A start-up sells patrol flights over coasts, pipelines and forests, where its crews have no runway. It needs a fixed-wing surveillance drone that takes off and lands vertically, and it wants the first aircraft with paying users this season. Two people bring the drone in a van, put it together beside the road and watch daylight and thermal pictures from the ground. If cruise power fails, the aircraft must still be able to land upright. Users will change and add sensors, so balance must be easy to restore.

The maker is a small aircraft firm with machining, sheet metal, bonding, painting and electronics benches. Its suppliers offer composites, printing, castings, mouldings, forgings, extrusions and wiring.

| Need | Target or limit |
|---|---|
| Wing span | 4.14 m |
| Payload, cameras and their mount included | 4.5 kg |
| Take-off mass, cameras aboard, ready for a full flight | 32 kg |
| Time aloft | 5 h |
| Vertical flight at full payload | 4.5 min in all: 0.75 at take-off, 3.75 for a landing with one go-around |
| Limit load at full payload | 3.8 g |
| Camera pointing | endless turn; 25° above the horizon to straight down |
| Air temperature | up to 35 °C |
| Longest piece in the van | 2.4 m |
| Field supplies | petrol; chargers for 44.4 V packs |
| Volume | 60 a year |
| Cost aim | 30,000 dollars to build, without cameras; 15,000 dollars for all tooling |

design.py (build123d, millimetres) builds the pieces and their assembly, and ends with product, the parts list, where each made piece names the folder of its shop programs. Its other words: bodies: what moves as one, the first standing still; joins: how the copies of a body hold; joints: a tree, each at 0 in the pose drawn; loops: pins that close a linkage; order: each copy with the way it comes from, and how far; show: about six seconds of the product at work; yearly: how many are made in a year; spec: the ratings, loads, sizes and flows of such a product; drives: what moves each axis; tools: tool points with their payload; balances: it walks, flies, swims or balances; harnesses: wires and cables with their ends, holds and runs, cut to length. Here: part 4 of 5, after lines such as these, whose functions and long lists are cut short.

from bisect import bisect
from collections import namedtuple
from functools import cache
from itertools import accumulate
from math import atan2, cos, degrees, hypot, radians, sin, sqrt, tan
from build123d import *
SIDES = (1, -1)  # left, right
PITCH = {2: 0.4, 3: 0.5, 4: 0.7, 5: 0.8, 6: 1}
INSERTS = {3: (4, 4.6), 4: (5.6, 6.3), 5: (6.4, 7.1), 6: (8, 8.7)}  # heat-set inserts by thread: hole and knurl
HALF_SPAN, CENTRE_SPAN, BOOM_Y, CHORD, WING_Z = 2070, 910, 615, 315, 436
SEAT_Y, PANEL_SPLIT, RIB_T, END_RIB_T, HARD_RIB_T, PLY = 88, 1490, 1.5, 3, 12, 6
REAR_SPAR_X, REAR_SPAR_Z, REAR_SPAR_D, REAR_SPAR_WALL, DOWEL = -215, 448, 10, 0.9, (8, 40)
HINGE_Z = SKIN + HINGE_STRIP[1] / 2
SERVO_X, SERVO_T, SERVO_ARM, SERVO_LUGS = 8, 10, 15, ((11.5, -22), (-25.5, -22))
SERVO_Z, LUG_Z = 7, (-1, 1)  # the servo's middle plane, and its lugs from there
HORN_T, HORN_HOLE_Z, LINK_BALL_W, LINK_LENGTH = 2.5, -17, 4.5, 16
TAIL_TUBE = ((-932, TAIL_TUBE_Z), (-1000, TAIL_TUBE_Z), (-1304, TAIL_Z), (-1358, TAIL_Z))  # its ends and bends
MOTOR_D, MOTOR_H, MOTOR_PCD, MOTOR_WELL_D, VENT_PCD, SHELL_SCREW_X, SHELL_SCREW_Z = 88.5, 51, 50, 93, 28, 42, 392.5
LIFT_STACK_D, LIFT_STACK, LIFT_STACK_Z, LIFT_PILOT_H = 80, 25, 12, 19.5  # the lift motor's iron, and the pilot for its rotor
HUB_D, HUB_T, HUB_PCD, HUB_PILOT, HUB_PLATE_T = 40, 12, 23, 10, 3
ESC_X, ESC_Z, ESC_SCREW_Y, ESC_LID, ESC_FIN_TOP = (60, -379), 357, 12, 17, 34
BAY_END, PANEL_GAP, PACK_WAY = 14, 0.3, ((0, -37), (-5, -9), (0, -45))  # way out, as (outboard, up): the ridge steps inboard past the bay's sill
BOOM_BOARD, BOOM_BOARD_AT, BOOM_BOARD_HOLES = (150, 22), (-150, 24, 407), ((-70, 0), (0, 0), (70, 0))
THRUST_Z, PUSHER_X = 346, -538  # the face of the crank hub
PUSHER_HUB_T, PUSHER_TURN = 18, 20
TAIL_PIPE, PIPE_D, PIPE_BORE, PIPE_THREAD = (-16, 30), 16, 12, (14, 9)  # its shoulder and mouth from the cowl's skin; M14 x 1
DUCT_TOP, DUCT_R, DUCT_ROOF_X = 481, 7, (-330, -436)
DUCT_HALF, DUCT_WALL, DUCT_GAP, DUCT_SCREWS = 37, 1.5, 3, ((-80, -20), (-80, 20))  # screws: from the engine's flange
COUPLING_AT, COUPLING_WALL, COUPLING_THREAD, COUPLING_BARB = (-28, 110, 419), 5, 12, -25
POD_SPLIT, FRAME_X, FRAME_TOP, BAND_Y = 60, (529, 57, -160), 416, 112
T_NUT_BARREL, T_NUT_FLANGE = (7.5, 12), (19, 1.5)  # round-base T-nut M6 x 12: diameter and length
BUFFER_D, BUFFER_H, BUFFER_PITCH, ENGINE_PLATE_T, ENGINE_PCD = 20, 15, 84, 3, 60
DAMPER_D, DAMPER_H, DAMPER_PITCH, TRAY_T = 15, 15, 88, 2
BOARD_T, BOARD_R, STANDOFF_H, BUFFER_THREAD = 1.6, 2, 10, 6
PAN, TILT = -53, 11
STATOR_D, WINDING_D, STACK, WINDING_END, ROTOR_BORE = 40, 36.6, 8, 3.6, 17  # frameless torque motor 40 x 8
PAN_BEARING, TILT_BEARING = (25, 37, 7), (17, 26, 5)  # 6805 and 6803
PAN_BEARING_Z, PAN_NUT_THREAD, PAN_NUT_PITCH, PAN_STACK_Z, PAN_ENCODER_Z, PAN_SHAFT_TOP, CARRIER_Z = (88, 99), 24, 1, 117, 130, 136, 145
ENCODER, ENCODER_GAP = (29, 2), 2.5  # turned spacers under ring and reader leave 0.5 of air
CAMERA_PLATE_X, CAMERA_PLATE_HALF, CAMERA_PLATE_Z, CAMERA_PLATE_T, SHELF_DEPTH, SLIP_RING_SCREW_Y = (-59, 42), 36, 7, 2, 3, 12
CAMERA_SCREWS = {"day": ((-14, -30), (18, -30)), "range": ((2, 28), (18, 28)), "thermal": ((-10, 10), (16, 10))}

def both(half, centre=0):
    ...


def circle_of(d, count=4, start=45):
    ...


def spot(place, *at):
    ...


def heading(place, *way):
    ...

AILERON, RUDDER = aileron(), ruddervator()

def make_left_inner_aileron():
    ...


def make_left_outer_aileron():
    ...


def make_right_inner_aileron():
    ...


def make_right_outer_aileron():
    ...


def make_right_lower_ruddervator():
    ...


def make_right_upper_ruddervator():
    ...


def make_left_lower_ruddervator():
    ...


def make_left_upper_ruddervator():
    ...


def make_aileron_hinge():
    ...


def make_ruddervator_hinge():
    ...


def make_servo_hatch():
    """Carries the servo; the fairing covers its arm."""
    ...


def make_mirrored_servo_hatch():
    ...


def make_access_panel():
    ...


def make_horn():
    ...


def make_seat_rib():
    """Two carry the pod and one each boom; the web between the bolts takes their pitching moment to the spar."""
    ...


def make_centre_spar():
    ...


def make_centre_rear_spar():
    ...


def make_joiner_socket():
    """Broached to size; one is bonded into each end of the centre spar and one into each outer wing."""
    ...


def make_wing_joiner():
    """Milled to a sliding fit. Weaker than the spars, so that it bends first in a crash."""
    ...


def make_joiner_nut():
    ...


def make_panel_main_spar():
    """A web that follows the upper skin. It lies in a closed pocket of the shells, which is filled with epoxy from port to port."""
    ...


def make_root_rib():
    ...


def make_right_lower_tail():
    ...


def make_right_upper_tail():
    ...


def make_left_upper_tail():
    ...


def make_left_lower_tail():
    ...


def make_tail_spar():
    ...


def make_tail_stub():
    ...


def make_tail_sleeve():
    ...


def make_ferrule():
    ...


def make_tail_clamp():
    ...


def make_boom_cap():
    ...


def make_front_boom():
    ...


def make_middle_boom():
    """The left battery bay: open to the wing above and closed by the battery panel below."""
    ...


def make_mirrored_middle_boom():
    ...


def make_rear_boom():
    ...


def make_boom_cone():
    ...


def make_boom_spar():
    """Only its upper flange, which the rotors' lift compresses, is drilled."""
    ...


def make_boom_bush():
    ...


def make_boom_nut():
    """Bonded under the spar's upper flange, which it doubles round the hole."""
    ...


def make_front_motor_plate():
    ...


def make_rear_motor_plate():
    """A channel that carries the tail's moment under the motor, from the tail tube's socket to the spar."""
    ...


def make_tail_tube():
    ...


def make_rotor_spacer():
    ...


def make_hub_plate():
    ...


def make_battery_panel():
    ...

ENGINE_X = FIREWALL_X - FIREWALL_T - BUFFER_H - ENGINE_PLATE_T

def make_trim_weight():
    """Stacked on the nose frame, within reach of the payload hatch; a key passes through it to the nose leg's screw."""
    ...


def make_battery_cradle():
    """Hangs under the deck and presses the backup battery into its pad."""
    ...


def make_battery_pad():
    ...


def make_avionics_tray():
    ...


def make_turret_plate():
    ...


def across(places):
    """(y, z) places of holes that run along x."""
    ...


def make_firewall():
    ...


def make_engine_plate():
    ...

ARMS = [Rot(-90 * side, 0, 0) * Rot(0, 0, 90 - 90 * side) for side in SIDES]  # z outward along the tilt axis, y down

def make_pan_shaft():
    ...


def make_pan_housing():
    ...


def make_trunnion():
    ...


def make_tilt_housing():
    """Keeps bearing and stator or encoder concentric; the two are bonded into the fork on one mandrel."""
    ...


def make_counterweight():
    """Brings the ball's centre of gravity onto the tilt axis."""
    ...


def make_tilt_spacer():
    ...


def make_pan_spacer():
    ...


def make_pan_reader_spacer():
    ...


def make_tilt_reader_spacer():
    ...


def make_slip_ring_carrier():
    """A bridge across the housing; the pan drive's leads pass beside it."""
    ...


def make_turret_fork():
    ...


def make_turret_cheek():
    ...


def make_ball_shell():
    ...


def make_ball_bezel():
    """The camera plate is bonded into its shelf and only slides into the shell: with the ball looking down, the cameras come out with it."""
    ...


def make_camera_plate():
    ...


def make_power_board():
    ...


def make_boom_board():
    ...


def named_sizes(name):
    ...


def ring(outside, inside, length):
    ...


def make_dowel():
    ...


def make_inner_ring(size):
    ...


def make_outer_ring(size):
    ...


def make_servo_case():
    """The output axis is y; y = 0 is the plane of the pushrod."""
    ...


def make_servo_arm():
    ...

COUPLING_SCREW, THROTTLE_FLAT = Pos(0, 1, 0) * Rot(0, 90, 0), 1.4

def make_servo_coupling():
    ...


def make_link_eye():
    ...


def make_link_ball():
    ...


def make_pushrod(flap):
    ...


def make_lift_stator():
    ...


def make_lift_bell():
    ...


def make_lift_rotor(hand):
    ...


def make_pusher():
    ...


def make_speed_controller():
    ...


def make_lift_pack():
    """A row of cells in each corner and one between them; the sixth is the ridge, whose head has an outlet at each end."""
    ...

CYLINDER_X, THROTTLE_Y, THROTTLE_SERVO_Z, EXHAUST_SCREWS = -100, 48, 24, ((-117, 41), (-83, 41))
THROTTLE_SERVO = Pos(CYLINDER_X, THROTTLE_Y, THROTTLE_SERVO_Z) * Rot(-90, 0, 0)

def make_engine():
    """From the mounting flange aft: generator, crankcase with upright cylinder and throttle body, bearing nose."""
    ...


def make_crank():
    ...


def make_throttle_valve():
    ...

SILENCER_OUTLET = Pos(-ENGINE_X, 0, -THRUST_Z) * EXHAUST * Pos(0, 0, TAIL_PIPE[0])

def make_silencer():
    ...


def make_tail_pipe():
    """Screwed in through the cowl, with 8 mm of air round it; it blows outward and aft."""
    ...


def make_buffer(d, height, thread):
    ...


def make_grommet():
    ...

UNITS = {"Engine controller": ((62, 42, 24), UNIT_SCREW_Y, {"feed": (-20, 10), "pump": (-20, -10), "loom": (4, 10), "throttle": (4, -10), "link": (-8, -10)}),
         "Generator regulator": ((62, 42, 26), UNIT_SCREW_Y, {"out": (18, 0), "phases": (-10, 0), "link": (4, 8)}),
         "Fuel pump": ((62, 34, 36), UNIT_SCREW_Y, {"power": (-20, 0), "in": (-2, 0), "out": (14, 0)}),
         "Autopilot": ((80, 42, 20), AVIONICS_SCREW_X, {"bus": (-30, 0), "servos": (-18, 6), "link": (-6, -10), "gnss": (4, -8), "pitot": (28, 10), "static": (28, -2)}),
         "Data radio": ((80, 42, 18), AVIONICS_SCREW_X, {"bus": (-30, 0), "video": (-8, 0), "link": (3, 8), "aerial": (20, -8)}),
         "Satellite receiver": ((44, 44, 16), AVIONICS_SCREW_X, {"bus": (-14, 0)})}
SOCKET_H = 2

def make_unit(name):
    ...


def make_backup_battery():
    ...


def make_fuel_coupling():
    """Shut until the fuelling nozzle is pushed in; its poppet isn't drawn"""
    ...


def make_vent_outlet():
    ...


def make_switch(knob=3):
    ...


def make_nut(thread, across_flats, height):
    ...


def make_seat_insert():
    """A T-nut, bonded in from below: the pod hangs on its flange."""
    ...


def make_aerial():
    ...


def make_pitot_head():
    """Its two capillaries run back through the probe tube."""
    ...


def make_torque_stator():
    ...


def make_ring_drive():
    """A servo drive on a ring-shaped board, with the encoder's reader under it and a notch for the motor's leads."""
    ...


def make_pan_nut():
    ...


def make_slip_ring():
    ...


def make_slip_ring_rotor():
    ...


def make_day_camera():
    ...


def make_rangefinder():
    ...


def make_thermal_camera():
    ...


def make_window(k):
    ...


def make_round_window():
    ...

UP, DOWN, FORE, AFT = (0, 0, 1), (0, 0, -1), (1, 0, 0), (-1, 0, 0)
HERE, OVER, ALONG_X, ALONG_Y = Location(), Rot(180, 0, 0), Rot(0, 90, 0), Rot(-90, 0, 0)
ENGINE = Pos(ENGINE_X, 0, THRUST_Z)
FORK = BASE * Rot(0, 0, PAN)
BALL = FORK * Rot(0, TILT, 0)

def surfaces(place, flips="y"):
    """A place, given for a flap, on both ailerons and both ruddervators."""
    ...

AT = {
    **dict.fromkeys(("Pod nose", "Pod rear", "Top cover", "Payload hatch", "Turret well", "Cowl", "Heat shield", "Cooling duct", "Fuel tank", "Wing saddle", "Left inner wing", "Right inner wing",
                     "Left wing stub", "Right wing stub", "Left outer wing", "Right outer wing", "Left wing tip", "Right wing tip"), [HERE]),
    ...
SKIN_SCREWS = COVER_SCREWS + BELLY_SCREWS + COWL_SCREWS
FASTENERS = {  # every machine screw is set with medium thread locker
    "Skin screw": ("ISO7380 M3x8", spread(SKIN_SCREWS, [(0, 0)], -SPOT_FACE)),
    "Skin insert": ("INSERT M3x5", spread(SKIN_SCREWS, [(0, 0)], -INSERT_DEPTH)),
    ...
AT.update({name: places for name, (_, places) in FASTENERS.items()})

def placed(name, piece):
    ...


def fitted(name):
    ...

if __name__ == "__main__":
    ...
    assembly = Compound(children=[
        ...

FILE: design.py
        *placed("Pitot head", make_pitot_head()),  # Pitot head
        *placed("Stop switch", make_switch()),  # Stop switch
        *placed("Master switch", make_switch()),  # Master switch
        *placed("Lift switch", make_switch(14)),  # Lift switch
        *placed("Lift switch nut", make_nut(8, 10, 2)),  # Lift switch nut
        *placed("Fuel coupling", make_fuel_coupling()),  # Fuel coupling
        *placed("Coupling nut", make_nut(COUPLING_THREAD, 16, 4)),  # Coupling nut
        *placed("Vent outlet", make_vent_outlet()),  # Vent outlet
        *placed("Switch nut", make_nut(8, 13, 4)),  # Switch nut
        *placed("Damper", make_buffer(DAMPER_D, DAMPER_H, 4)),  # Damper
        *placed("Turret plate", make_turret_plate()),  # Turret plate
        *placed("Avionics tray", make_avionics_tray()),  # Avionics tray
        *placed("Autopilot", make_unit("Autopilot")),  # Autopilot
        *placed("Data radio", make_unit("Data radio")),  # Data radio
        *placed("Satellite receiver", make_unit("Satellite receiver")),  # Satellite receiver
        *placed("Backup battery", make_backup_battery()),  # Backup battery
        *placed("Battery pad", make_battery_pad()),  # Battery pad
        *placed("Battery cradle", make_battery_cradle()),  # Battery cradle
        *placed("Trim weight", make_trim_weight()),  # Trim weight
        *placed("Standoff", make_nut(3, 5.5, STANDOFF_H)),  # Standoff
        *placed("Power board", make_power_board()),  # Power board
        *placed("Firewall", make_firewall()),  # Firewall
        *placed("Grommet", make_grommet()),  # Grommet
        *placed("Engine controller", make_unit("Engine controller")),  # Engine controller
        *placed("Generator regulator", make_unit("Generator regulator")),  # Generator regulator
        *placed("Fuel pump", make_unit("Fuel pump")),  # Fuel pump
        *placed("Engine buffer", make_buffer(BUFFER_D, BUFFER_H, 5)),  # Engine buffer
        *placed("Engine plate", make_engine_plate()),  # Engine plate
        *placed("Engine", make_engine()),  # Engine
        *placed("Crank", make_crank()),  # Crank
        *placed("Silencer", make_silencer()),  # Silencer
        *placed("Tail pipe", make_tail_pipe()),  # Tail pipe
        *placed("Throttle valve", make_throttle_valve()),  # Throttle valve
        *placed("Throttle servo", make_servo_case()),  # Throttle servo
        *placed("Throttle coupling", make_servo_coupling()),  # Throttle coupling
        *placed("Pusher", make_pusher()),  # Pusher
        *placed("Centre spar", make_centre_spar()),  # Centre spar
        *placed("Centre rear spar", make_centre_rear_spar()),  # Centre rear spar
        *placed("Seat rib", make_seat_rib()),  # Seat rib
        *placed("Access panel", make_access_panel()),  # Access panel
        *placed("Aerial", make_aerial()),  # Aerial
        *placed("Wing joiner", make_wing_joiner()),  # Wing joiner
        *placed("Joiner socket", make_joiner_socket()),  # Joiner socket
        *placed("Joiner nut", make_joiner_nut()),  # Joiner nut
        *placed("Root rib", make_root_rib()),  # Root rib
        *placed("Panel main spar", make_panel_main_spar()),  # Panel main spar
        *placed("Dowel", make_dowel()),  # Dowel
        *placed("Left inner aileron", make_left_inner_aileron()),  # Left inner aileron
        *placed("Left outer aileron", make_left_outer_aileron()),  # Left outer aileron
        *placed("Right inner aileron", make_right_inner_aileron()),  # Right inner aileron
        *placed("Right outer aileron", make_right_outer_aileron()),  # Right outer aileron
        *placed("Aileron hinge", make_aileron_hinge()),  # Aileron hinge
        *placed("Left lower tail", make_left_lower_tail()),  # Left lower tail
        *placed("Right lower tail", make_right_lower_tail()),  # Right lower tail
        *placed("Left upper tail", make_left_upper_tail()),  # Left upper tail
        *placed("Right upper tail", make_right_upper_tail()),  # Right upper tail
        *placed("Left lower ruddervator", make_left_lower_ruddervator()),  # Left lower ruddervator
        *placed("Left upper ruddervator", make_left_upper_ruddervator()),  # Left upper ruddervator
        *placed("Right lower ruddervator", make_right_lower_ruddervator()),  # Right lower ruddervator
        *placed("Right upper ruddervator", make_right_upper_ruddervator()),  # Right upper ruddervator
        *placed("Ruddervator hinge", make_ruddervator_hinge()),  # Ruddervator hinge
        *placed("Tail spar", make_tail_spar()),  # Tail spar
        *placed("Tail stub", make_tail_stub()),  # Tail stub
        *placed("Servo hatch", make_servo_hatch()),  # Servo hatch
        *placed("Mirrored servo hatch", make_mirrored_servo_hatch()),  # Mirrored servo hatch
        *placed("Servo", make_servo_case()),  # Servo
        *placed("Servo arm", make_servo_arm()),  # Servo arm
        *placed("Link eye", make_link_eye()),  # Link eye
        *placed("Link ball", make_link_ball()),  # Link ball
        *placed("Lock nut", make_nut(3, 5.5, 1.5)),  # Lock nut
        *placed("Aileron pushrod", make_pushrod(AILERON)),  # Aileron pushrod
        *placed("Ruddervator pushrod", make_pushrod(RUDDER)),  # Ruddervator pushrod
        *placed("Horn", make_horn()),  # Horn
        *placed("Boom cap", make_boom_cap()),  # Boom cap
        *placed("Front boom", make_front_boom()),  # Front boom
        *placed("Middle boom", make_middle_boom()),  # Middle boom
        *placed("Mirrored middle boom", make_mirrored_middle_boom()),  # Mirrored middle boom
        *placed("Rear boom", make_rear_boom()),  # Rear boom
        *placed("Boom cone", make_boom_cone()),  # Boom cone
        *placed("Tail tube", make_tail_tube()),  # Tail tube
        *placed("Boom spar", make_boom_spar()),  # Boom spar
        *placed("Boom bush", make_boom_bush()),  # Boom bush
        *placed("Boom nut", make_boom_nut()),  # Boom nut
        *placed("Front motor plate", make_front_motor_plate()),  # Front motor plate
        *placed("Rear motor plate", make_rear_motor_plate()),  # Rear motor plate
        *placed("Lift stator", make_lift_stator()),  # Lift stator
        *placed("Lift bell", make_lift_bell()),  # Lift bell
        *placed("Rotor spacer", make_rotor_spacer()),  # Rotor spacer
        *placed("Anticlockwise rotor", make_lift_rotor(1)),  # Anticlockwise rotor
        *placed("Clockwise rotor", make_lift_rotor(-1)),  # Clockwise rotor
        *placed("Hub plate", make_hub_plate()),  # Hub plate
        *placed("Speed controller", make_speed_controller()),  # Speed controller
        *placed("Boom board", make_boom_board()),  # Boom board
        *placed("Battery panel", make_battery_panel()),  # Battery panel
        *placed("Lift pack", make_lift_pack()),  # Lift pack
        *placed("Tail sleeve", make_tail_sleeve()),  # Tail sleeve
        *placed("Tail clamp", make_tail_clamp()),  # Tail clamp
        *placed("Ferrule", make_ferrule()),  # Ferrule
        *placed("Pan housing", make_pan_housing()),  # Pan housing
        *placed("Pan shaft", make_pan_shaft()),  # Pan shaft
        *placed("Turret fork", make_turret_fork()),  # Turret fork
        *placed("Pan inner ring", make_inner_ring(PAN_BEARING)),  # Pan inner ring
        *placed("Pan outer ring", make_outer_ring(PAN_BEARING)),  # Pan outer ring
        *placed("Pan nut", make_pan_nut()),  # Pan nut
        *placed("Torque stator", make_torque_stator()),  # Torque stator
        *placed("Torque rotor", ring(24.7, ROTOR_BORE, STACK)),  # Torque rotor
        *placed("Encoder ring", ring(ENCODER[0], ROTOR_BORE, ENCODER[1])),  # Encoder ring
        *placed("Ring drive", make_ring_drive()),  # Ring drive
        *placed("Slip ring carrier", make_slip_ring_carrier()),  # Slip ring carrier
        *placed("Slip ring", make_slip_ring()),  # Slip ring
        *placed("Slip ring rotor", make_slip_ring_rotor()),  # Slip ring rotor
        *placed("Tilt inner ring", make_inner_ring(TILT_BEARING)),  # Tilt inner ring
        *placed("Tilt outer ring", make_outer_ring(TILT_BEARING)),  # Tilt outer ring
        *placed("Tilt housing", make_tilt_housing()),  # Tilt housing
        *placed("Turret cheek", make_turret_cheek()),  # Turret cheek
        *placed("Trunnion", make_trunnion()),  # Trunnion
        *placed("Tilt spacer", make_tilt_spacer()),  # Tilt spacer

        *placed("Pan spacer", make_pan_spacer()),  # Pan spacer
        *placed("Pan reader spacer", make_pan_reader_spacer()),  # Pan reader spacer
        *placed("Tilt reader spacer", make_tilt_reader_spacer()),  # Tilt reader spacer
        *placed("Ball shell", make_ball_shell()),  # Ball shell
        *placed("Ball bezel", make_ball_bezel()),  # Ball bezel
        *placed("Day camera", make_day_camera()),  # Day camera
        *placed("Rangefinder", make_rangefinder()),  # Rangefinder
        *placed("Thermal camera", make_thermal_camera()),  # Thermal camera
        *placed("Day window", make_window(0)),  # Day window
        *placed("Range window", make_window(1)),  # Range window
        *placed("Thermal window", make_round_window()),  # Thermal window
        *placed("Counterweight", make_counterweight()),  # Counterweight
        *placed("Camera plate", make_camera_plate()),  # Camera plate
        *fitted("Skin screw"),  # Skin screw
        *fitted("Skin insert"),  # Skin insert
        *fitted("Leg screw"),  # Leg screw
        *fitted("Nose leg screw"),  # Nose leg screw
        *fitted("Nose leg insert"),  # Nose leg insert
        *fitted("Trim screw"),  # Trim screw
        *fitted("Trim insert"),  # Trim insert
        *fitted("Cradle screw"),  # Cradle screw
        *fitted("Well screw"),  # Well screw
        *fitted("Deck damper screw"),  # Deck damper screw
        *fitted("Tray screw"),  # Tray screw
        *fitted("Avionics screw"),  # Avionics screw
        *fitted("Standoff screw"),  # Standoff screw
        *fitted("Board screw"),  # Board screw
        *fitted("Firewall screw"),  # Firewall screw
        *fitted("Firewall insert"),  # Firewall insert
        *fitted("Unit screw"),  # Unit screw
        *fitted("Buffer screw"),  # Buffer screw
        *fitted("Engine screw"),  # Engine screw
        *fitted("Silencer screw"),  # Silencer screw
        *fitted("Throttle screw"),  # Throttle screw
        *fitted("Coupling screw"),  # Coupling screw
        *fitted("Duct screw"),  # Duct screw
        *fitted("Pusher screw"),  # Pusher screw
        *placed("Seat insert", make_seat_insert()),  # Seat insert
        *fitted("Front seat bolt"),  # Front seat bolt
        *fitted("Rear seat bolt"),  # Rear seat bolt
        *fitted("Joiner bolt"),  # Joiner bolt
        *fitted("Aerial insert"),  # Aerial insert
        *fitted("Access screw"),  # Access screw
        *fitted("Hatch screw"),  # Hatch screw
        *fitted("Servo screw"),  # Servo screw
        *fitted("Link screw"),  # Link screw
        *fitted("Apex screw"),  # Apex screw
        *fitted("Apex insert"),  # Apex insert
        *fitted("Boom bolt"),  # Boom bolt
        *fitted("Rear boom bolt"),  # Rear boom bolt
        *fitted("Shell screw"),  # Shell screw
        *fitted("Motor screw"),  # Motor screw
        *fitted("Rotor screw"),  # Rotor screw
        *fitted("Controller screw"),  # Controller screw
        *fitted("Boom board screw"),  # Boom board screw
        *fitted("Panel screw"),  # Panel screw
        *fitted("Panel insert"),  # Panel insert
        *fitted("Clamp screw"),  # Clamp screw
        *fitted("Housing screw"),  # Housing screw
        *fitted("Fork screw"),  # Fork screw
        *fitted("Fork insert"),  # Fork insert
        *fitted("Slip ring screw"),  # Slip ring screw
        *fitted("Cheek screw"),  # Cheek screw
        *fitted("Bezel screw"),  # Bezel screw
        *fitted("Camera screw"),  # Camera screw
    ])


# ---------------------------------------------------------------- pieces

PALE, DARK, TURRET_BLUE = "#e4e4e1 paint", "#1d2030 paint", "#41435f paint"
AL, AL_HARD = "aluminium 6061-T6", "aluminium 7075-T6"
LEFT_RIGHT = ("Left", "Right")


def made(material, finish, *names, **more):
    return {name: {"folder": name.lower().replace(" ", "_"), "material": material, "finish": finish, **more} for name in names}


def bought(what, material, finish, grams, *threads):
    return {"bought": what, "material": material, "finish": finish, "grams": grams, **({"threads": [t for some in threads for t in some]} if threads else {})}


def tapped(places, d, z, male=False, pitch=None):
    places = [p if isinstance(p, Location) else Pos(*p) for p in places]
    return [{"male": male, "d": d, "pitch": pitch or PITCH[d], "from": spot(p, 0, 0, z[0]), "to": spot(p, 0, 0, z[1])} for p in places]


def cased(name, what, finish, grams):
    return {name: bought(what, "aluminium", finish, grams, tapped([(x, 0) for x in both(UNITS[name][1])], 3, (0, 7)))}


def fastener(size):
    d, length = named_sizes(size)
    if not size.startswith("INSERT") or d == 3:
        return {"bought": size}
    hole, knurl = INSERTS[d]
    grams = round(0.0067 * (hole**2 - d**2) * length, 1)
    return bought(f"heat-set insert M{d:g} x {length:g}, knurl {knurl:g} for a hole of {hole:g}", "brass", "brass", grams, tapped([(0, 0)], d, (0, -length)))


ENGINE_UNIT = "fuel-injected two-stroke petrol motor 28 cm3, 2.1 kW at 8500 rpm, with 100 W starter-generator and head and intake temperature sensors"
LIFT_UNIT = f"brushless outrunner motor {MOTOR_D} x {MOTOR_H}, stator {LIFT_STACK_D} x {LIFT_STACK}, 170 KV, 12S, 4 N m rated, 6 N m peak, with Hall parking sensor"
SERVO_UNIT = "flat wing servo 10 mm, 7.4 V, 1.1 N m at stall, steel gears, pulse input, with arm"
THROTTLE_UNIT = "flat servo 10 mm, 7.4 V, 0.3 N m, with shaft coupling"
TORQUE_UNIT = "frameless torque motor 40 x 8, bore 17, 0.1 N m rated, 0.28 N m peak, 24 V"
SLIP_UNIT = "capsule slip ring 12.4 mm, 12 ways, 2 A"
LINK_UNIT = "ball link M3, bore 2"
SWITCH_THREAD = tapped([(0, 0)], 8, (0, -13), True, 0.75)

PIECES = {
    **made("PA12", PALE, "Pod nose", "Pod rear", "Top cover", "Payload hatch", "Cowl", "Wing saddle", "Access panel", "Servo hatch", "Mirrored servo hatch",
           "Boom cap", "Front boom", "Middle boom", "Mirrored middle boom", "Rear boom", "Boom cone",
           *(f"{side} {part}" for part in ("inner wing", "wing stub", "outer wing", "wing tip", "inner aileron", "outer aileron", "lower tail", "upper tail", "lower ruddervator", "upper ruddervator") for side in LEFT_RIGHT)),
    **made("PA12", DARK, "Turret well"),
    **made("PA12", "white plastic", "Battery cradle"),
    **made("aluminium 5052-H32", "black anodised aluminium", "Cooling duct"),
    **made("stainless steel 304", "stainless steel", "Trim weight"),
    **made("brass C360", "brass", "Counterweight"),
    **made("PA12", TURRET_BLUE, "Turret fork", "Turret cheek", "Ball shell", "Ball bezel"),
    **made("plywood", "plywood", "Nose frame", "Tank frame", "Deck", "Root rib"),
    **made("HDPE", "white plastic", "Fuel tank"),
    **made("foam", "dark grey foam", "Tank pad", "Battery pad"),
    **made("rubber CR", "grey rubber", "Aileron hinge", "Ruddervator hinge"),
    **made(AL, "aluminium", "Splice plate", "Turret plate", "Avionics tray", "Firewall", "Engine plate", "Seat rib", "Centre spar", "Centre rear spar", "Joiner socket", "Wing joiner", "Joiner nut",
           "Tail spar", "Tail stub", "Tail sleeve", "Tail tube", "Boom spar", "Boom bush", "Boom nut", "Front motor plate",
           "Pan shaft", "Trunnion", "Tilt housing", "Tilt spacer", "Pan spacer", "Pan reader spacer", "Tilt reader spacer", "Slip ring carrier", "Camera plate"),
    **made(AL_HARD, "aluminium", "Panel main spar", "Rear motor plate", "Gear beam"),
    **made(AL_HARD, DARK, "Main leg"),
    **made(AL, PALE, "Battery panel"),
    **made(AL, DARK, "Nose leg", "Probe tube"),
    **made(AL, "black anodised aluminium", "Horn", "Tail clamp", "Ferrule", "Rotor spacer", "Hub plate", "Pan housing"),
    **made("FR4", "green", "Power board", "Boom board"),
    "Engine": bought(ENGINE_UNIT, "aluminium", "aluminium", 1450, tapped(across(circle_of(ENGINE_PCD, start=0)), 5, (0, -10)),
                     tapped(DUCT_SCREWS, 3, (DUCT_TOP - DUCT_WALL - THRUST_Z, DUCT_TOP - DUCT_WALL - THRUST_Z - 8)),
                     tapped([Pos(x, 0, z) * ALONG_Y for x, z in EXHAUST_SCREWS], 5, (-29, -20)), tapped([THROTTLE_SERVO * Pos(*p) for p in SERVO_LUGS], 2, (LUG_Z[0], -8))),
    "Crank": bought(ENGINE_UNIT, "steel", "blackened steel", 340, tapped(across(circle_of(HUB_PCD, start=45 + PUSHER_TURN)), 4, (PUSHER_X - ENGINE_X, PUSHER_X - ENGINE_X + 11))),
    "Throttle valve": bought(ENGINE_UNIT, "brass", "brass", 6),
    "Silencer": bought("silencer for a 28 cm3 two-stroke, side exhaust", "aluminium", "black paint", 210, tapped([SILENCER_OUTLET], PIPE_THREAD[0], (0, -PIPE_THREAD[1] - 1), pitch=1)),
    "Tail pipe": bought("screw-in exhaust extension M14 x 1, 16 x 46", "aluminium", "black anodised aluminium", 12, tapped([(0, 0)], PIPE_THREAD[0], (0, -PIPE_THREAD[1]), True, 1)),
    "Heat shield": bought("self-adhesive heat shield mat 1.6 mm, aluminium foil on glass fibre", "glass fibre", "aluminium", 25),
    "Throttle servo": bought(THROTTLE_UNIT, "aluminium", "black anodised aluminium", 26),
    "Throttle coupling": bought(THROTTLE_UNIT, "steel", "steel", 5, tapped([COUPLING_SCREW], 3, (4.5, THROTTLE_FLAT))),
    "Pusher": bought("carbon pusher propeller 18 x 10 inch", "carbon epoxy", DARK, 85),
    "Engine buffer": bought("rubber buffer mount 20 x 15 M5, two tapped holes", "steel and NBR", "black rubber", 14, tapped([(0, 0)], 5, (0, BUFFER_THREAD)), tapped([(0, 0)], 5, (BUFFER_H, BUFFER_H - BUFFER_THREAD))),
    "Damper": bought("rubber isolator 15 x 15 M4, two tapped holes", "steel and NR", "black rubber", 7, tapped([(0, 0)], 4, (0, BUFFER_THREAD)), tapped([(0, 0)], 4, (DAMPER_H, DAMPER_H - BUFFER_THREAD))),
    "Grommet": bought("silicone grommet for a 22 mm hole in 3 mm sheet", "silicone", "black rubber", 2),
    "Tank grommet": bought("FKM fuel grommet for a 24 mm hole in a 3 mm wall", "rubber FKM", "black rubber", 4),
    **cased("Engine controller", "engine control unit with ignition, 12 V 12 W, CAN", "black anodised aluminium", 150),
    **cased("Generator regulator", "starter-generator controller and 6S charge regulator, 24.6 V 100 W, limited to 4 A, CAN", "aluminium", 160),
    **cased("Fuel pump", "fuel pump 12 V 6 W, 3 bar, with filter and pressure regulator", "aluminium", 140),
    **cased("Autopilot", "autopilot with inertial, air data and compass sensors, 5 V 3 W with a second 24 V input, two CAN ports, servo outputs", "black anodised aluminium", 120),
    **cased("Data radio", "data and video radio 2.4 GHz, 12 V 10 W, Ethernet, serial and CAN", "aluminium", 130),
    **cased("Satellite receiver", "satellite receiver with patch aerial, 5 V 0.5 W, CAN", "black plastic", 45),
    "Backup battery": bought("lithium polymer pack 6S, 22.2 V 6 Ah, with protection board, balancer, thermistor, remote isolator, CAN gauge and XT30 outlet", "lithium polymer", "blue plastic", 860),
    "Tank cap": bought("fuel tank bung 18 mm with fill, vent and suction barbs, float valve, pickup and filter", "aluminium", "aluminium", 55),
    "Fuel coupling": bought("dry-break fuel coupling, panel socket M12 x 1 with 6 mm barb, FKM seals", "aluminium", "aluminium", 12, tapped([(0, 0)], COUPLING_THREAD, (0, -13), True, 1)),
    "Coupling nut": bought("panel nut M12 x 1, 16 across flats", "aluminium", "aluminium", 1.2, tapped([(0, 0)], COUPLING_THREAD, (0, 4), pitch=1)),
    "Vent outlet": bought("fuel vent outlet 6 mm with 4 mm barb and flame gauze", "aluminium", "aluminium", 2),
    "Stop switch": bought("sealed latching push switch M8, changeover, 30 V 3 A", "PA6", "black plastic", 5, SWITCH_THREAD),
    "Master switch": bought("sealed latching push switch M8, 30 V 3 A", "PA6", "black plastic", 5, SWITCH_THREAD),
    "Lift switch": bought("sealed locking push-pull switch M8, 60 V 0.5 A, with red knob", "PA6", "#d8281e plastic", 6, SWITCH_THREAD),
    "Lift switch nut": bought("panel nut M8 x 0.75, 10 across flats", "brass", "nickel", 0.6, tapped([(0, 0)], 8, (0, 2), pitch=0.75)),
    "Seat insert": bought("round-base T-nut M6 x 12, barrel 7.5, flange 19 x 1.5", "steel", "zinc steel", 5, tapped([(0, 0)], 6, (T_NUT_BARREL[1], -T_NUT_FLANGE[1]))),
    "Switch nut": {"bought": "ISO4035 M8x0.75"},
    "Lock nut": {"bought": "ISO4035 M3"},
    "Standoff": bought("hexagon standoff M3 x 10, female-female, 5.5 across flats, brass", "brass", "brass", 1.7, tapped([(0, 0)], 3, (0, STANDOFF_H))),
    "Nose foot": bought("ribbed rubber plug foot for 22 x 2 tube", "rubber", "black rubber", 7),
    "Pitot head": bought("pitot-static head 12 mm with two capillaries", "stainless steel", "stainless steel", 24),
    "Aerial": bought("rod aerial 2.4 GHz with M6 stud and coaxial lead", "brass and PC", "grey plastic", 22, tapped([(0, 0)], 6, (0, -6), True)),
    "Dowel": {"bought": f"ISO2338 {DOWEL[0]}x{DOWEL[1]}"},
    "Servo": bought(SERVO_UNIT, "aluminium", "black anodised aluminium", 29),
    "Servo arm": bought(SERVO_UNIT, "aluminium", "aluminium", 3, tapped([Pos(SERVO_ARM, 0, 0) * ALONG_Y], 2, (-LINK_BALL_W / 2, -LINK_BALL_W / 2 - HORN_T))),
    "Link eye": bought(LINK_UNIT, "aluminium", "black anodised aluminium", 0.8, tapped([ALONG_X], 3, (16, 8))),
    "Link ball": bought(LINK_UNIT, "steel", "chrome", 0.5),
    "Aileron pushrod": {"bought": f"ROD M3x{AILERON.rod}"},
    "Ruddervator pushrod": {"bought": f"ROD M3x{RUDDER.rod}"},
    "Lift stator": bought(LIFT_UNIT, "aluminium", "black anodised aluminium", 450, tapped(circle_of(MOTOR_PCD), 4, (0, 7))),
    "Lift bell": bought(LIFT_UNIT, "aluminium", "black anodised aluminium", 270, tapped(circle_of(HUB_PCD), 4, (MOTOR_H, MOTOR_H - 8))),
    "Anticlockwise rotor": bought("carbon lift propeller 26 x 8.5 inch, anticlockwise", "carbon epoxy", DARK, 80),
    "Clockwise rotor": bought("carbon lift propeller 26 x 8.5 inch, clockwise", "carbon epoxy", DARK, 80),
    "Speed controller": bought("potted brushless speed controller 12S, 80 A, 120 A peak, with finned heat sink, own logic supply, isolated CAN and stop input, Hall parking input", "aluminium", "black anodised aluminium", 125, tapped([(0, y) for y in both(ESC_SCREW_Y)], 3, (0, 6))),
    "Lift pack": bought("lithium-ion pack 12S2P of tabless 21700 power cells, 44.4 V 10 Ah, 140 A, 240 A peak, with protection board, thermistor, remote isolator and two 7 mm bullet outlets, each with a slow 70 A fuse",
                        "lithium-ion", "#3c4258 plastic", 1850),
    **dict.fromkeys(("Pan inner ring", "Pan outer ring"), {"bought": "BEARING 6805"}),
    **dict.fromkeys(("Tilt inner ring", "Tilt outer ring"), {"bought": "BEARING 6803"}),
    "Pan nut": bought("slotted lock nut M24 x 1, 32 x 5", "steel", "steel", 12, tapped([(0, 0)], PAN_NUT_THREAD, (0, 5), pitch=PAN_NUT_PITCH)),
    "Torque stator": bought(TORQUE_UNIT, "laminated silicon steel", "copper", 61),
    "Torque rotor": bought(TORQUE_UNIT, "steel ring with neodymium magnets", "nickel", 22),
    "Encoder ring": bought("magnetic encoder ring 29 x 17 x 2, absolute, 20 bit", "steel", "blackened steel", 6),
    "Ring drive": bought("ring servo drive 40 mm, 24 V 3 A, CAN, with encoder reader", "FR4", "green", 7),
    "Slip ring": bought(SLIP_UNIT, "PBT", "black plastic", 8),
    "Slip ring rotor": bought(SLIP_UNIT, "PBT", "black plastic", 3),
    "Day camera": bought("zoom camera block, 5 V 3 W", "aluminium", "black anodised aluminium", 190, tapped(CAMERA_SCREWS["day"], 3, (9, 14))),
    "Rangefinder": bought("laser rangefinder module, 5 V 1 W", "aluminium", "black anodised aluminium", 55, tapped(CAMERA_SCREWS["range"], 3, (9, 14))),
    "Thermal camera": bought("thermal camera core 640 x 512 with 60 mm lens, rate gyro and video processor, 24 V 7 W", "aluminium", "black anodised aluminium", 240, tapped(CAMERA_SCREWS["thermal"], 3, (7, 2))),
    "Day window": bought("coated glass window 52 x 42 x 2", "glass", "#5a6296 plastic", 11),
    "Range window": bought("coated glass window 25 x 42 x 2", "glass", "#7b74bd plastic", 5),
    "Thermal window": bought("coated germanium window 62 x 2", "germanium", "#c7a3c0 plastic", 32),
    **{name: fastener(size) for name, (size, _) in FASTENERS.items()},
}


# ---------------------------------------------------------------- bodies, joins and joints


def copies(name, part=0, parts=1):
    """The copies of a piece, or one of several equal shares of them."""
    count = len(AT[name]) // parts
    return [f"{name}-{part * count + k + 1}" for k in range(count)]


def share(part, parts, *names):
    return [copy for name in names for copy in copies(name, part, parts)]


def joined(kind, host, *names):
    """Joins each copy of the named pieces to the copy of the host on its own side."""
    out = []
    for name in names:
        a, b = copies(name), copies(host)
        most = max(len(a), len(b))
        out += [[a[k * len(a) // most], b[k * len(b) // most], kind] for k in range(most)]
    return out


def sided(host, *names):
    """Bonds each side's copies into a left and a right shell."""
    return [[copy, f"{side} {host}-1", "glue"] for k, side in enumerate(LEFT_RIGHT) for name in names for copy in (copies(name, k, 2) if name in AT else [f"{side} {name}-1"])]


ROTORS = ("front left rotor", "rear left rotor", "front right rotor", "rear right rotor")
BLADES = ("Anticlockwise rotor-1", "Clockwise rotor-1", "Clockwise rotor-2", "Anticlockwise rotor-2")
SURFACES = ("left aileron", "right aileron", "left ruddervator", "right ruddervator")
SURFACE_HALVES = [[f"{side} {half} {kind}-1" for half in halves] for kind, halves in (("aileron", ("inner", "outer")), ("ruddervator", ("lower", "upper"))) for side in LEFT_RIGHT]
HINGES, PUSHRODS = (share(0, 1, f"Aileron {part}", f"Ruddervator {part}") for part in ("hinge", "pushrod"))
HATCHES = ("Servo hatch-1", "Mirrored servo hatch-1", "Mirrored servo hatch-2", "Servo hatch-2")
BAYS = ("Middle boom-1", "Mirrored middle boom-1")
INNER_SOCKETS, OUTER_SOCKETS = (copies("Joiner socket")[k::2] for k in range(2))
HINGE_LINES = surfaces(lambda flap: Pos(0, flap.hatch[1], HINGE_Z) * ALONG_Y)  # z along the hinge, away from its inner end
TRAVEL = (20, 20, 25, 25)

BODIES = {
    "airframe": ["Pod rear-1"],
    **{name: [BLADES[k], f"Hub plate-{k + 1}", *share(k, 4, "Lift bell", "Rotor spacer", "Rotor screw")] for k, name in enumerate(ROTORS)},
    "pusher": ["Crank-1", "Pusher-1", "Hub plate-5", *copies("Pusher screw")],
    "throttle": ["Throttle valve-1", "Throttle coupling-1", "Coupling screw-1"],
    **{name: [*SURFACE_HALVES[k], f"Horn-{k + 1}", *share(2 * k + 1, 8, "Link ball", "Link screw")] for k, name in enumerate(SURFACES)},
    **{f"{name} servo": [f"Servo arm-{k + 1}", *share(2 * k, 8, "Link ball", "Link screw")] for k, name in enumerate(SURFACES)},
    **{f"{name} rod": [PUSHRODS[k], *share(k, 4, "Link eye", "Lock nut")] for k, name in enumerate(SURFACES)},
    "fork": [*share(0, 1, "Turret fork", "Turret cheek", "Cheek screw", "Fork screw", "Fork insert", "Pan shaft", "Pan inner ring", "Pan nut", "Slip ring rotor", "Tilt housing", "Tilt outer ring"),
             "Pan spacer-1", "Tilt reader spacer-1", "Torque rotor-1", "Encoder ring-1", "Torque stator-2", "Ring drive-2"],
    "ball": [*share(0, 1, "Ball shell", "Ball bezel", "Bezel screw", "Trunnion", "Tilt spacer", "Tilt inner ring", "Camera plate", "Camera screw", "Day camera", "Rangefinder", "Thermal camera",
                    "Day window", "Range window", "Thermal window", "Counterweight"), "Torque rotor-2", "Encoder ring-2"],
}

JOINS = [
    *joined("glue", "Pod rear", "Pod nose", "Splice plate", "Gear beam", "Vent outlet", "Seat insert"),
    *joined("glue", "Pod nose", "Splice plate", "Nose frame", "Deck", "Probe tube"),
    *([copy, "Tank frame-1", "glue"] for copy in share(0, 1, "Splice plate", "Deck")),
    ["Tank frame-2", "Pod rear-1", "glue"],
    *joined("glue", "Tank frame", "Tank pad"),
    *joined("glue", "Deck", "Nose frame", "Battery pad"),
    *joined("glue", "Cowl", "Heat shield"),
    *joined("glue", "Probe tube", "Pitot head"),
    *joined("press", "Nose leg", "Nose foot"),
    *joined("press", "Tank grommet", "Fuel tank", "Tank cap"),
    *joined("press", "Pod rear", "Firewall insert"),  # all heat-set inserts are drawn without the knurl that melts into the nylon
    *joined("press", "Pod nose", "Nose leg insert", "Trim insert"),
    *([copy, "Pod nose-1" if place.position.X > POD_SPLIT else "Pod rear-1", "press"] for copy, place in zip(copies("Skin insert"), SKIN_SCREWS)),
    *joined("glue", "Centre spar", "Seat rib", "Wing saddle", *(f"{side} {part}" for side in LEFT_RIGHT for part in ("inner wing", "wing stub"))),
    *joined("glue", "Centre rear spar", "Seat rib"),
    *([copy, "Centre spar-1", "glue"] for copy in INNER_SOCKETS),
    *([copy, "Wing saddle-1", "glue"] for copy in copies("Seat rib")[::2]),
    *sided("inner wing", "Seat rib"),
    *([copy, f"{side} wing stub-1", "glue"] for copy, side in zip(copies("Seat rib")[1::2], LEFT_RIGHT)),
    *joined("press", "Right inner wing", "Aerial insert"),
    *joined("glue", "Wing joiner", "Joiner nut"),
    *sided("outer wing", "wing tip", "Root rib", "Aileron hinge", "Panel main spar"),
    *sided("wing tip", "Aileron hinge", "Panel main spar"),
    *joined("glue", "Root rib", "Panel main spar", "Dowel"),
    *([OUTER_SOCKETS[k], host, "glue"] for k, side in enumerate(LEFT_RIGHT) for host in (f"{side} outer wing-1", f"Root rib-{k + 1}")),
    *sided("lower tail", "upper tail", "Tail stub", "Tail spar", "Ruddervator hinge"),
    *sided("upper tail", "Tail spar", "Ruddervator hinge"),
    *joined("glue", "Tail stub", "Tail spar"),
    *joined("press", "Left upper tail", "Apex insert"),
    *([a, b, "glue"] for k, (driven, other) in enumerate(SURFACE_HALVES) for a, b in ((driven, other), (driven, f"Horn-{k + 1}"), (driven, HINGES[k]), (other, HINGES[k]))),
    *joined("glue", "Boom spar", "Front motor plate", "Rear motor plate", "Boom bush", "Boom nut", "Front boom", "Rear boom"),
    *joined("glue", "Front boom", "Boom cap"),
    *joined("glue", "Rear boom", "Boom cone"),
    *([copy, bay, "glue"] for k, bay in enumerate(BAYS) for copy in share(k, 2, "Front boom", "Rear boom", "Boom spar")),
    *joined("glue", "Tail tube", "Rear motor plate", "Boom cone", "Tail sleeve"),
    *joined("glue", "Tail sleeve", "Ferrule"),
    *joined("clamp", "Tail sleeve", "Tail clamp", "Tail stub"),
    *joined("glue", "Battery panel", "Lift pack"),  # they are changed and charged as one cassette
    *([copy, bay, "press"] for k, bay in enumerate(BAYS) for copy in copies("Panel insert", k, 2)),
    *joined("press", "Pan housing", "Pan outer ring"),
    *joined("press", "Pan shaft", "Pan inner ring"),
    *joined("press", "Turret fork", "Fork insert"),
    *([copy, "Pan housing-1", "glue"] for copy in ("Torque stator-1", "Pan reader spacer-1", "Ring drive-1", "Slip ring carrier-1")),  # both drives and the carrier are held by dabs of silicone, which cut free
    *([copy, "Pan shaft-1", "glue"] for copy in ("Torque rotor-1", "Pan spacer-1", "Encoder ring-1", "Slip ring rotor-1")),
    *joined("glue", "Turret fork", "Tilt housing"),
    *joined("press", "Tilt housing", "Tilt outer ring"),
    ["Torque stator-2", "Tilt housing-1", "glue"],
    *([copy, "Tilt housing-2", "glue"] for copy in ("Tilt reader spacer-1", "Ring drive-2")),
    *joined("glue", "Trunnion", "Ball shell", "Tilt inner ring", "Tilt spacer"),
    ["Torque rotor-2", "Trunnion-1", "glue"],
    ["Encoder ring-2", "Trunnion-2", "glue"],
    *joined("glue", "Ball shell", "Counterweight"),
    *joined("glue", "Ball bezel", "Camera plate", "Day window", "Range window", "Thermal window"),
]


def axis_of(place):
    return {"at": place.position, "axis": heading(place, *UP)}


def hinge(name, place, on="airframe", moves=None, **more):
    return {"name": name, "type": "hinge", "on": on, "moves": moves or name, **axis_of(place), **more}


JOINTS = [
    *(hinge(name, place * Pos(0, 0, MOTOR_H / 2)) for name, place in zip(ROTORS, AT["Lift bell"])),
    hinge("pusher", ENGINE * Pos(CYLINDER_X, 0, 0) * ALONG_X),
    hinge("throttle", AT["Throttle valve"][0], range=[0, 80]),
    *(hinge(name, HINGE_LINES[k], range=both(TRAVEL[k]), flexes=HINGES[k]) for k, name in enumerate(SURFACES)),
    *(hinge(f"{name} servo", AT["Servo"][k] * Pos(0, -10, 0) * ALONG_Y) for k, name in enumerate(SURFACES)),
    *(hinge(f"{name} rod", AT["Link eye"][2 * k], f"{name} servo") for k, name in enumerate(SURFACES)),  # ball links, which work in one plane
    hinge("pan", AT["Pan outer ring"][0], moves="fork"),
    hinge("tilt", FORK * ARMS[0], "fork", "ball", range=[-30 - TILT, 90 - TILT]),  # 30 degrees up to straight down
]

RPM = 6  # degrees a second
DRIVES = [
    *({"joint": name, "by": share(k, 4, "Lift stator", "Lift bell"), "rated": 4, "peak": 6, "speed": 6000 * RPM} for k, name in enumerate(ROTORS)),
    {"joint": "pusher", "by": ["Engine-1", "Crank-1"], "rated": 2, "peak": 2.4, "speed": 8500 * RPM},
    {"joint": "throttle", "by": ["Throttle servo-1", "Throttle coupling-1"], "rated": 0.15, "peak": 0.3, "speed": 300},
    *({"joint": name, "by": share(k, 4, "Servo", "Servo arm"), "rated": 0.65, "peak": 1.3, "speed": 300} for k, name in enumerate(SURFACES)),  # horn to arm is 1.2 to 1
    *({"joint": name, "by": share(k, 2, "Torque stator", "Torque rotor"), "rated": 0.1, "peak": 0.28, "speed": 200} for k, name in enumerate(("pan", "tilt"))),
]


# ---------------------------------------------------------------- order of assembly


def put(what, way=None, travel=60):
    """A step; a piece's name stands for all its copies."""
    names = [copy for name in ([what] if isinstance(what, str) else what) for copy in (copies(name) if name in AT else [name])]
    return {"put": names, **({"from": way, "travel": travel} if way is not None else {})}


def driven_in(*what, travel=None):
    """Steps that bring fasteners in along their own axes."""
    ways = {}
    for copy in put(what)["put"]:
        name, _, number = copy.rpartition("-")
        way = tuple(round(v, 5) + 0.0 for v in heading(AT[name][int(number) - 1], *UP))
        ways.setdefault((name, way), []).append(copy)
    return [put(names, way, travel or named_sizes(FASTENERS[name][0])[1] + 2) for (name, way), names in ways.items()]


def group(name, *steps):
    return {"group": name, "steps": list(steps)}


def surface_groups(k):
    """A control surface with its horn, its pushrod, and the servo on its hatch."""
    name, (driven, other), out = SURFACES[k], SURFACE_HALVES[k], heading(HINGE_LINES[k], *UP)
    inward, along = heading(surfaces(lambda flap: HERE)[k], *UP), heading(AT["Link eye"][2 * k], *FORE)
    link = lambda end: share(2 * k + end, 8, "Link eye", "Link ball")
    return [group(name, put(driven), put(other, out, 20), put(f"Horn-{k + 1}", -inward, 10)),
            group(f"{name} linkage", put(PUSHRODS[k]), *(put(what, way, 12) for end, way in enumerate((-along, along)) for what in (f"Lock nut-{2 * k + end + 1}", link(end))),
                  put(share(k, 4, "Servo", "Servo arm"), -out, 20), *driven_in(f"Link screw-{2 * k + 1}"),
                  put(HATCHES[k], -inward, 40), *driven_in(*copies("Servo screw", k, 4)))]


def surface_steps(k):
    frame = surfaces(lambda flap: HERE)[k]
    return [put(HINGES[k], heading(frame, *AFT), 90), put(f"@{SURFACES[k]}", heading(frame, *AFT), 90), put(f"@{SURFACES[k]} linkage", heading(frame, *DOWN), 50),
            *driven_in(*copies("Hatch screw", k, 4), f"Link screw-{2 * k + 2}")]


def wing_group(k):
    side, inboard, own = LEFT_RIGHT[k], (0, -SIDES[k], 0), lambda *names: share(k, 2, *names)
    return group(f"{side} panel", put(f"{side} outer wing"), put(own("Panel main spar"), heading(AT["Panel main spar"][k], *AFT), 900),
                 put(f"{side} wing tip", heading(AT["Panel main spar"][k], *FORE), 330),
                 put(own("Root rib"), inboard, 20), put(OUTER_SOCKETS[k], inboard, 180), put(own("Dowel"), inboard, 20), *surface_steps(k))


def tail_group(k):
    side, rising, own = LEFT_RIGHT[k], heading(AT["Tail spar"][k], *UP), lambda *names: share(k, 2, *names)
    return group(f"{side} tail", put(f"{side} lower tail"), put(own("Tail stub"), FORE, 120), put(own("Tail spar"), rising, 600), put(f"{side} upper tail", rising, 230),
                 *(driven_in("Apex insert") if k == 0 else ()), *surface_steps(2 + k))


def boom_group(k):
    own, front, rear = (lambda *names, part=part: share(*part, *names) for part in ((k, 2), (2 * k, 4), (2 * k + 1, 4)))
    inboard = Vector(0, -SIDES[k], 0)
    return group(f"{LEFT_RIGHT[k]} boom", put(BAYS[k]), put(own("Lift switch"), inboard, 25), put(own("Lift switch nut"), -inboard, 20),
                 *({"put": end("Speed controller"), "path": [[0, 0, 4], [-way * 140, 0, 0], [0, 0, -60]]} for end, way in ((front, 1), (rear, -1))), *driven_in(*own("Controller screw", "Panel insert")),
                 {"put": own("Boom board"), "path": [[0, 0, 5], [0, SIDES[k] * BOOM_BOARD_AT[1], 0], [0, 0, 60]]}, *driven_in(*own("Boom board screw")),
                 put(own("Front boom"), FORE, 30), put(own("Rear boom"), AFT, 40), put(f"@spar {k + 1}", FORE, 1500), put(own("Boom bush"), UP),
                 put(own("Front motor plate"), FORE, 160), put(own("Rear motor plate"), AFT, 120), put(own("Boom cap"), FORE, 30), put(f"@cone {k + 1}", AFT, 115),
                 put(own("Tail sleeve"), AFT, 50), put(own("Ferrule"), AFT, 90), put(own("Tail clamp"), AFT, 30), *driven_in(*own("Shell screw")),
                 *(put(end("Lift stator", "Lift bell"), UP, 70) for end in (front, rear)), *driven_in(*own("Motor screw")))


def centre_wing_steps(k):
    """Both spars lie in a jig; each seat rib is slid on dry and gets its glue just short of its place."""
    out = (0, SIDES[k], 0)
    return [put(what, out, CENTRE_SPAN) for what in (f"{LEFT_RIGHT[k]} inner wing", f"Seat rib-{2 * k + 2}", f"{LEFT_RIGHT[k]} wing stub", INNER_SOCKETS[k])]


def skin_inserts(nose):
    return driven_in(*(copy for copy, place in zip(copies("Skin insert"), SKIN_SCREWS) if (place.position.X > POD_SPLIT) == nose), travel=12)


LOOK, BALL_UP, ARM_OUT = heading(BALL, *FORE), heading(BALL, *UP), [heading(FORK * arm, *UP) for arm in ARMS]
SKIN_COPIES = copies("Skin screw")

ORDER = [
    *(g for k in range(4) for g in surface_groups(k)),
    *(build(k) for build in (wing_group, tail_group) for k in range(2)),
    group("tail", put("@Left tail"), put("@Right tail", (0, -1, 0), 40), *driven_in("Apex screw")),
    *(group(f"joiner {k + 1}", put(f"Wing joiner-{k + 1}"), *(put(f"Joiner nut-{2 * k + n + 1}", (0, SIDES[k] * way, 0), 120) for n, way in enumerate((-1, 1)))) for k in range(2)),
    group("centre wing", put("Centre spar"), put("Wing saddle", (0, 1, 0), 1000), *(put(f"Seat rib-{2 * k + 1}", (0, side, 0), CENTRE_SPAN) for k, side in enumerate(SIDES)),
          put("Centre rear spar", (0, 1, 0), 1020), *centre_wing_steps(0), *centre_wing_steps(1), *driven_in("Aerial insert"), put("Aerial", DOWN, 15)),
    *(group(f"spar {k + 1}", put(f"Boom spar-{k + 1}"), *(put(copy, way, 700) for copy, way in zip(copies("Boom nut", k, 2), (FORE, AFT)))) for k in range(2)),
    *(group(f"cone {k}", put(f"Boom cone-{k}"), {"put": [f"Tail tube-{k}"], "path": [[10, 0, 0], [125, 0, -9], [230, 0, -21], [140, 0, 0]]}) for k in (1, 2)),
    *(boom_group(k) for k in range(2)),
    *(group(f"battery {k}", put(f"Battery panel-{k}"), put(f"Lift pack-{k}", UP, 20)) for k in (1, 2)),
    group("cameras", put("Camera plate"), put("Thermal camera", -BALL_UP, 20), *driven_in(*copies("Camera screw")[:2]), put(("Day camera", "Rangefinder"), BALL_UP, 20), *driven_in(*copies("Camera screw")[2:])),
    group("bezel", put("Ball bezel"), put(("Day window", "Range window", "Thermal window"), LOOK, 10)),
    group("turret", put("Turret fork"), *driven_in("Fork insert"), *(put(f"Tilt housing-{k + 1}", out, 30) for k, out in enumerate(ARM_OUT)),
          put("Ball shell", DOWN, 160), put("Counterweight", LOOK, 140),
          *(step for k, out in enumerate(ARM_OUT) for step in (
              put(share(k, 2, "Tilt inner ring", "Tilt outer ring"), out, 30), {"put": [f"Trunnion-{k + 1}"], "path": [out * -30, LOOK * 100]}, put(f"Tilt spacer-{k + 1}", out, 30))),
          put("Torque stator-2", ARM_OUT[0], 30), put("Torque rotor-2", ARM_OUT[0], 30), *(put(what, ARM_OUT[1], 30) for what in ("Encoder ring-2", "Tilt reader spacer", "Ring drive-2")),
          put("Pan shaft", UP, 20), *driven_in("Fork screw"), put(share(0, 2, "Pan inner ring", "Pan outer ring"), UP), put("Pan housing", UP), put(share(1, 2, "Pan inner ring", "Pan outer ring"), UP, 70),
          *(put(what, UP) for what in ("Pan nut", "Torque stator-1", "Torque rotor-1", "Pan spacer", "Encoder ring-1", "Pan reader spacer", "Ring drive-1", "Slip ring carrier", ("Slip ring", "Slip ring rotor"))),
          *driven_in("Slip ring screw"), put("@cameras", LOOK, 140), {"put": ["@bezel"], "path": [LOOK * (SHELF_DEPTH + 0.1), heading(BALL, 3.5, 0, -3.8), heading(BALL, 54, 0, -27)]},
          *driven_in("Bezel screw"), *(put(f"Turret cheek-{k + 1}", out, 30) for k, out in enumerate(ARM_OUT)), *driven_in("Cheek screw")),
    group("engine mount", put("Engine plate"), put("Engine buffer", FORE, 20), *driven_in(*copies("Buffer screw", 1, 2))),
    group("engine", put(("Engine", "Crank", "Throttle valve")), put("@engine mount", FORE, 20), *driven_in("Engine screw"), put(("Throttle servo", "Throttle coupling"), UP, 100), *driven_in("Throttle screw", "Coupling screw")),
    group("power module", put("Firewall"), put("Grommet", AFT, 15), put(("Engine controller", "Generator regulator", "Fuel pump"), FORE, 20), *driven_in("Unit screw"),
          put("@engine", AFT, 30), *driven_in(*copies("Buffer screw", 0, 2))),
    group("tank", put("Fuel tank"), put("Tank grommet", UP, 15), put("Tank cap", UP, 200)),
    group("deck", put("Deck"), put("Battery pad", DOWN, 20)),
    group("backup", put("Battery cradle"), put("Backup battery", UP)),
    group("cowl", put("Cowl"), put("Heat shield", (1, 0.3, 0.3), 200)),
    group("nose", put("Pod nose"), *skin_inserts(True), *driven_in("Nose leg insert", "Trim insert"), put("Nose frame", AFT, 500), put("Nose leg", DOWN, 80), *driven_in("Nose leg screw"), put("@deck", AFT, 500), put("Nose foot", DOWN, 20),
          put("Probe tube", FORE), put("Pitot head", FORE, 300)),
    group("avionics", put("Avionics tray"), put(("Autopilot", "Data radio", "Satellite receiver"), UP, 20), *driven_in("Avionics screw")),
    # the pod
    put("Pod rear"), *skin_inserts(False), *driven_in("Firewall insert"), put("Seat insert", DOWN, 14), put("Gear beam", FORE, 300),
    *(put(f"Main leg-{k + 1}", (0, side, 0), 110) for k, side in enumerate(SIDES)), *driven_in("Leg screw"),
    put("Tank frame-2", FORE, 260), *driven_in("Stop switch", "Master switch", "Switch nut", "Fuel coupling", "Coupling nut", "Vent outlet", travel=30),
    *(put(what, FORE, 260) for what in ("Tank pad-2", "@tank", "Tank pad-1", "Splice plate", "Tank frame-1")),
    put("@nose", FORE, 80), put(("Damper", *copies("Standoff")[:-4]), UP, 170), put(copies("Standoff")[-4:], DOWN, 100), *driven_in("Deck damper screw", "Standoff screw"),
    put("Turret well", DOWN, 100), *driven_in("Well screw"),
    *({"put": [copy], "path": [[-25, 0, 0], [0, 0, -100]]} for copy in copies("Trim weight")), *driven_in("Trim screw"), put("@backup", DOWN, 100), *driven_in("Cradle screw"),
    put("Power board", UP, 170), *driven_in("Board screw"), put("Turret plate", UP, 170), put("@avionics", UP, 170), *driven_in("Tray screw"),
    put("@turret", DOWN, 150), *driven_in("Housing screw"), put("Payload hatch", DOWN, 210),
    put("@power module", AFT, 90), *driven_in("Firewall screw", travel=260), put("Silencer", (0, -1, 0), 40), *driven_in("Silencer screw"),
    put("@cowl", AFT, 300), *driven_in("Tail pipe", travel=40), put("Cooling duct", UP, 90), *driven_in("Duct screw", *SKIN_COPIES[12:]),
    put("Pusher", AFT, 30), put("Hub plate-5", AFT, 20), *driven_in("Pusher screw"),
    # the field joints
    put("@centre wing", UP), *driven_in("Front seat bolt", "Rear seat bolt"), put("Access panel", DOWN, 20), *driven_in("Access screw"),
    *(put(f"@{side} boom", DOWN) for side in LEFT_RIGHT), *driven_in("Boom bolt", "Rear boom bolt"),
    *(put(f"@{what}", (0, side, 0), 180) for k, side in enumerate(SIDES) for what in (f"joiner {k + 1}", f"{LEFT_RIGHT[k]} panel")), *driven_in("Joiner bolt"),
    put("@tail", AFT, 90), *driven_in("Clamp screw"),
    *({"put": [f"@battery {k + 1}"], "path": [[0, side * y, z] for y, z in PACK_WAY]} for k, side in enumerate(SIDES)), *driven_in("Panel screw"),
    put("Rotor spacer", UP, 40), put(BLADES, UP, 40), put(copies("Hub plate")[:4], UP, 20), *driven_in("Rotor screw"),
    put("Top cover", UP, 130), *driven_in(*SKIN_COPIES[:12]),
]

# ---------------------------------------------------------------- wiring
# Rail        Source                               Amps     Feeds
# 44.4 V      a lift pack in each boom             2 x 46   two speed controllers with their own logic supply ("lift power"), each with its motor ("phases", 61 A) and Hall sensor ("parking sensor");
#                                                           full thrust takes 107 A in both for seconds: the bullets bear 150 A, the slow 70 A fuses hold it for over a minute
# 24 V        starter-generator, fuse 10 A;        4        power board; from there boom boards ("trunk", fuses 2 A), turret ("turret feed", 1.5 A) and the autopilot's second input (0.5 A);
#             backup battery, fuse 10 A                     the battery floats on the rail, is charged to 4.1 V a cell, and gives 9 A for two seconds to start the engine
# 12 V engine converter of its own, fuses 2, 3 A   1.7      through the stop switch, as RUN: engine controller with ignition, injector, sensors, pump and throttle servo
# 12 V radio  converter of its own, fuses 1, 2 A   0.9      radio
# 5 V         converter of its own, fuse 0.5 A     0.7      autopilot and satellite receiver
# 7.4 V       converter on each boom board         2        aileron servo and tail servo, each with a pulse line of its own from the autopilot
# The stop switch takes 12 V off RUN and puts it on STOP, which inhibits the four speed controllers. They need nothing from the engine's side to run, so the rotors can land the aircraft after it fails.
# The red switch on each boom opens its pack's isolator, and the master switch that of the backup battery. The engine is started from the ground station, with the lift packs still isolated.
# Three CAN buses, each a line with stubs under 0.35 m: lift, 500 kbit/s, from boom board to boom board past the autopilot; engine, 250 kbit/s, from the autopilot past battery gauge
# and engine controller to the starter-generator; turret, from the radio past both ring drives to the thermal camera. Each is terminated in the units at its ends.
# Pan and tilt motors each have a ring drive that reads its own encoder; power, CAN and video cross the pan axis in the slip ring.

COLOURS = {"GND": "black", "CANH": "yellow", "CANL": "green", "RUN": "orange", "STOP": "blue", "U": "blue", "V": "grey", "W": "white", "P": "violet", "N": "brown", "DATA": "white",
           "AILERON": "white", "TAIL": "grey", "HALL": "white", "TEMP": "brown", "TX": "white", "RX": "grey", "MASTER": "orange"}  # by the last word of the net
PHASES, VIDEO = ("U", "V", "W"), ("VIDEO_P", "VIDEO_N")
LEFT, RIGHT = (0, 1, 0), (0, -1, 0)
OVER_TANK, WING_WAY_Z = FRAME_TOP + 6, WING_Z + 12


def end(copy, by, at, out, row=LEFT, **more):
    """A plug or wire end on a copy, in that piece's own coordinates."""
    name, _, number = copy.rpartition("-")
    place = AT[name][int(number) - 1]
    return {"on": copy, "by": by, "at": spot(place, *at), "out": heading(place, *out), "row": heading(place, *row), **more}


def lid(unit, socket, by, **more):
    size, _, sockets = UNITS[unit]
    return end(f"{unit}-1", by, (*sockets[socket], size[2] + SOCKET_H), UP, **more)


def header(ref, board="Power board-1", **more):
    return {"board": board, "ref": ref, "keyed": "housing colour", **more}


def cores(nets, size, amps, a="a", b="b", pins=None, first=1):
    """Pin to pin; supplies, returns and phases carry the current."""
    colours = [COLOURS.get(net.split(">")[-1].split("_")[-1], "red") for net in nets]
    return [[net, f"{a}.{k + first}", f"{b}.{pins[k] if pins else k + 1}", f"{size} {colour}", amps if k < 2 or net in PHASES else 0.1] for k, (net, colour) in enumerate(zip(nets, colours))]


def lead(name, after, a, b, *way, holds=None, wires=None, cable=None, **laid):
    """A harness from one end to another."""
    inside = {"wires": wires} if wires else {"cables": [{"kind": cable[0], "d": cable[1], "from": "a", "to": "b"}]}
    run = ["a", *way, "b"]
    return {"name": name, "after": after, "ends": {"a": a, "b": b}, "holds": holds or {}, "runs": [{"via": run, **laid} if laid else run], **inside}


def twisted(*runs):
    return [{"via": run, "cover": "twisted"} for run in runs]


def taped(copy, at, along):
    return {"by": "tape", "on": copy, "at": at, "along": along}


def over_tank(y, d):
    """Two holds on the tank's frames."""
    return {name: taped(f"Tank frame-{k}", (FRAME_X[k] + PLY / 2, y, FRAME_TOP + d / 2 + 0.3), FORE) for k, name in ((1, "fore"), (2, "aft"))}


def tube_z(x):
    (x0, z0), (x1, z1) = TAIL_TUBE[1:3]
    return z0 + (z1 - z0) * min(max((x - x0) / (x1 - x0), 0), 1)
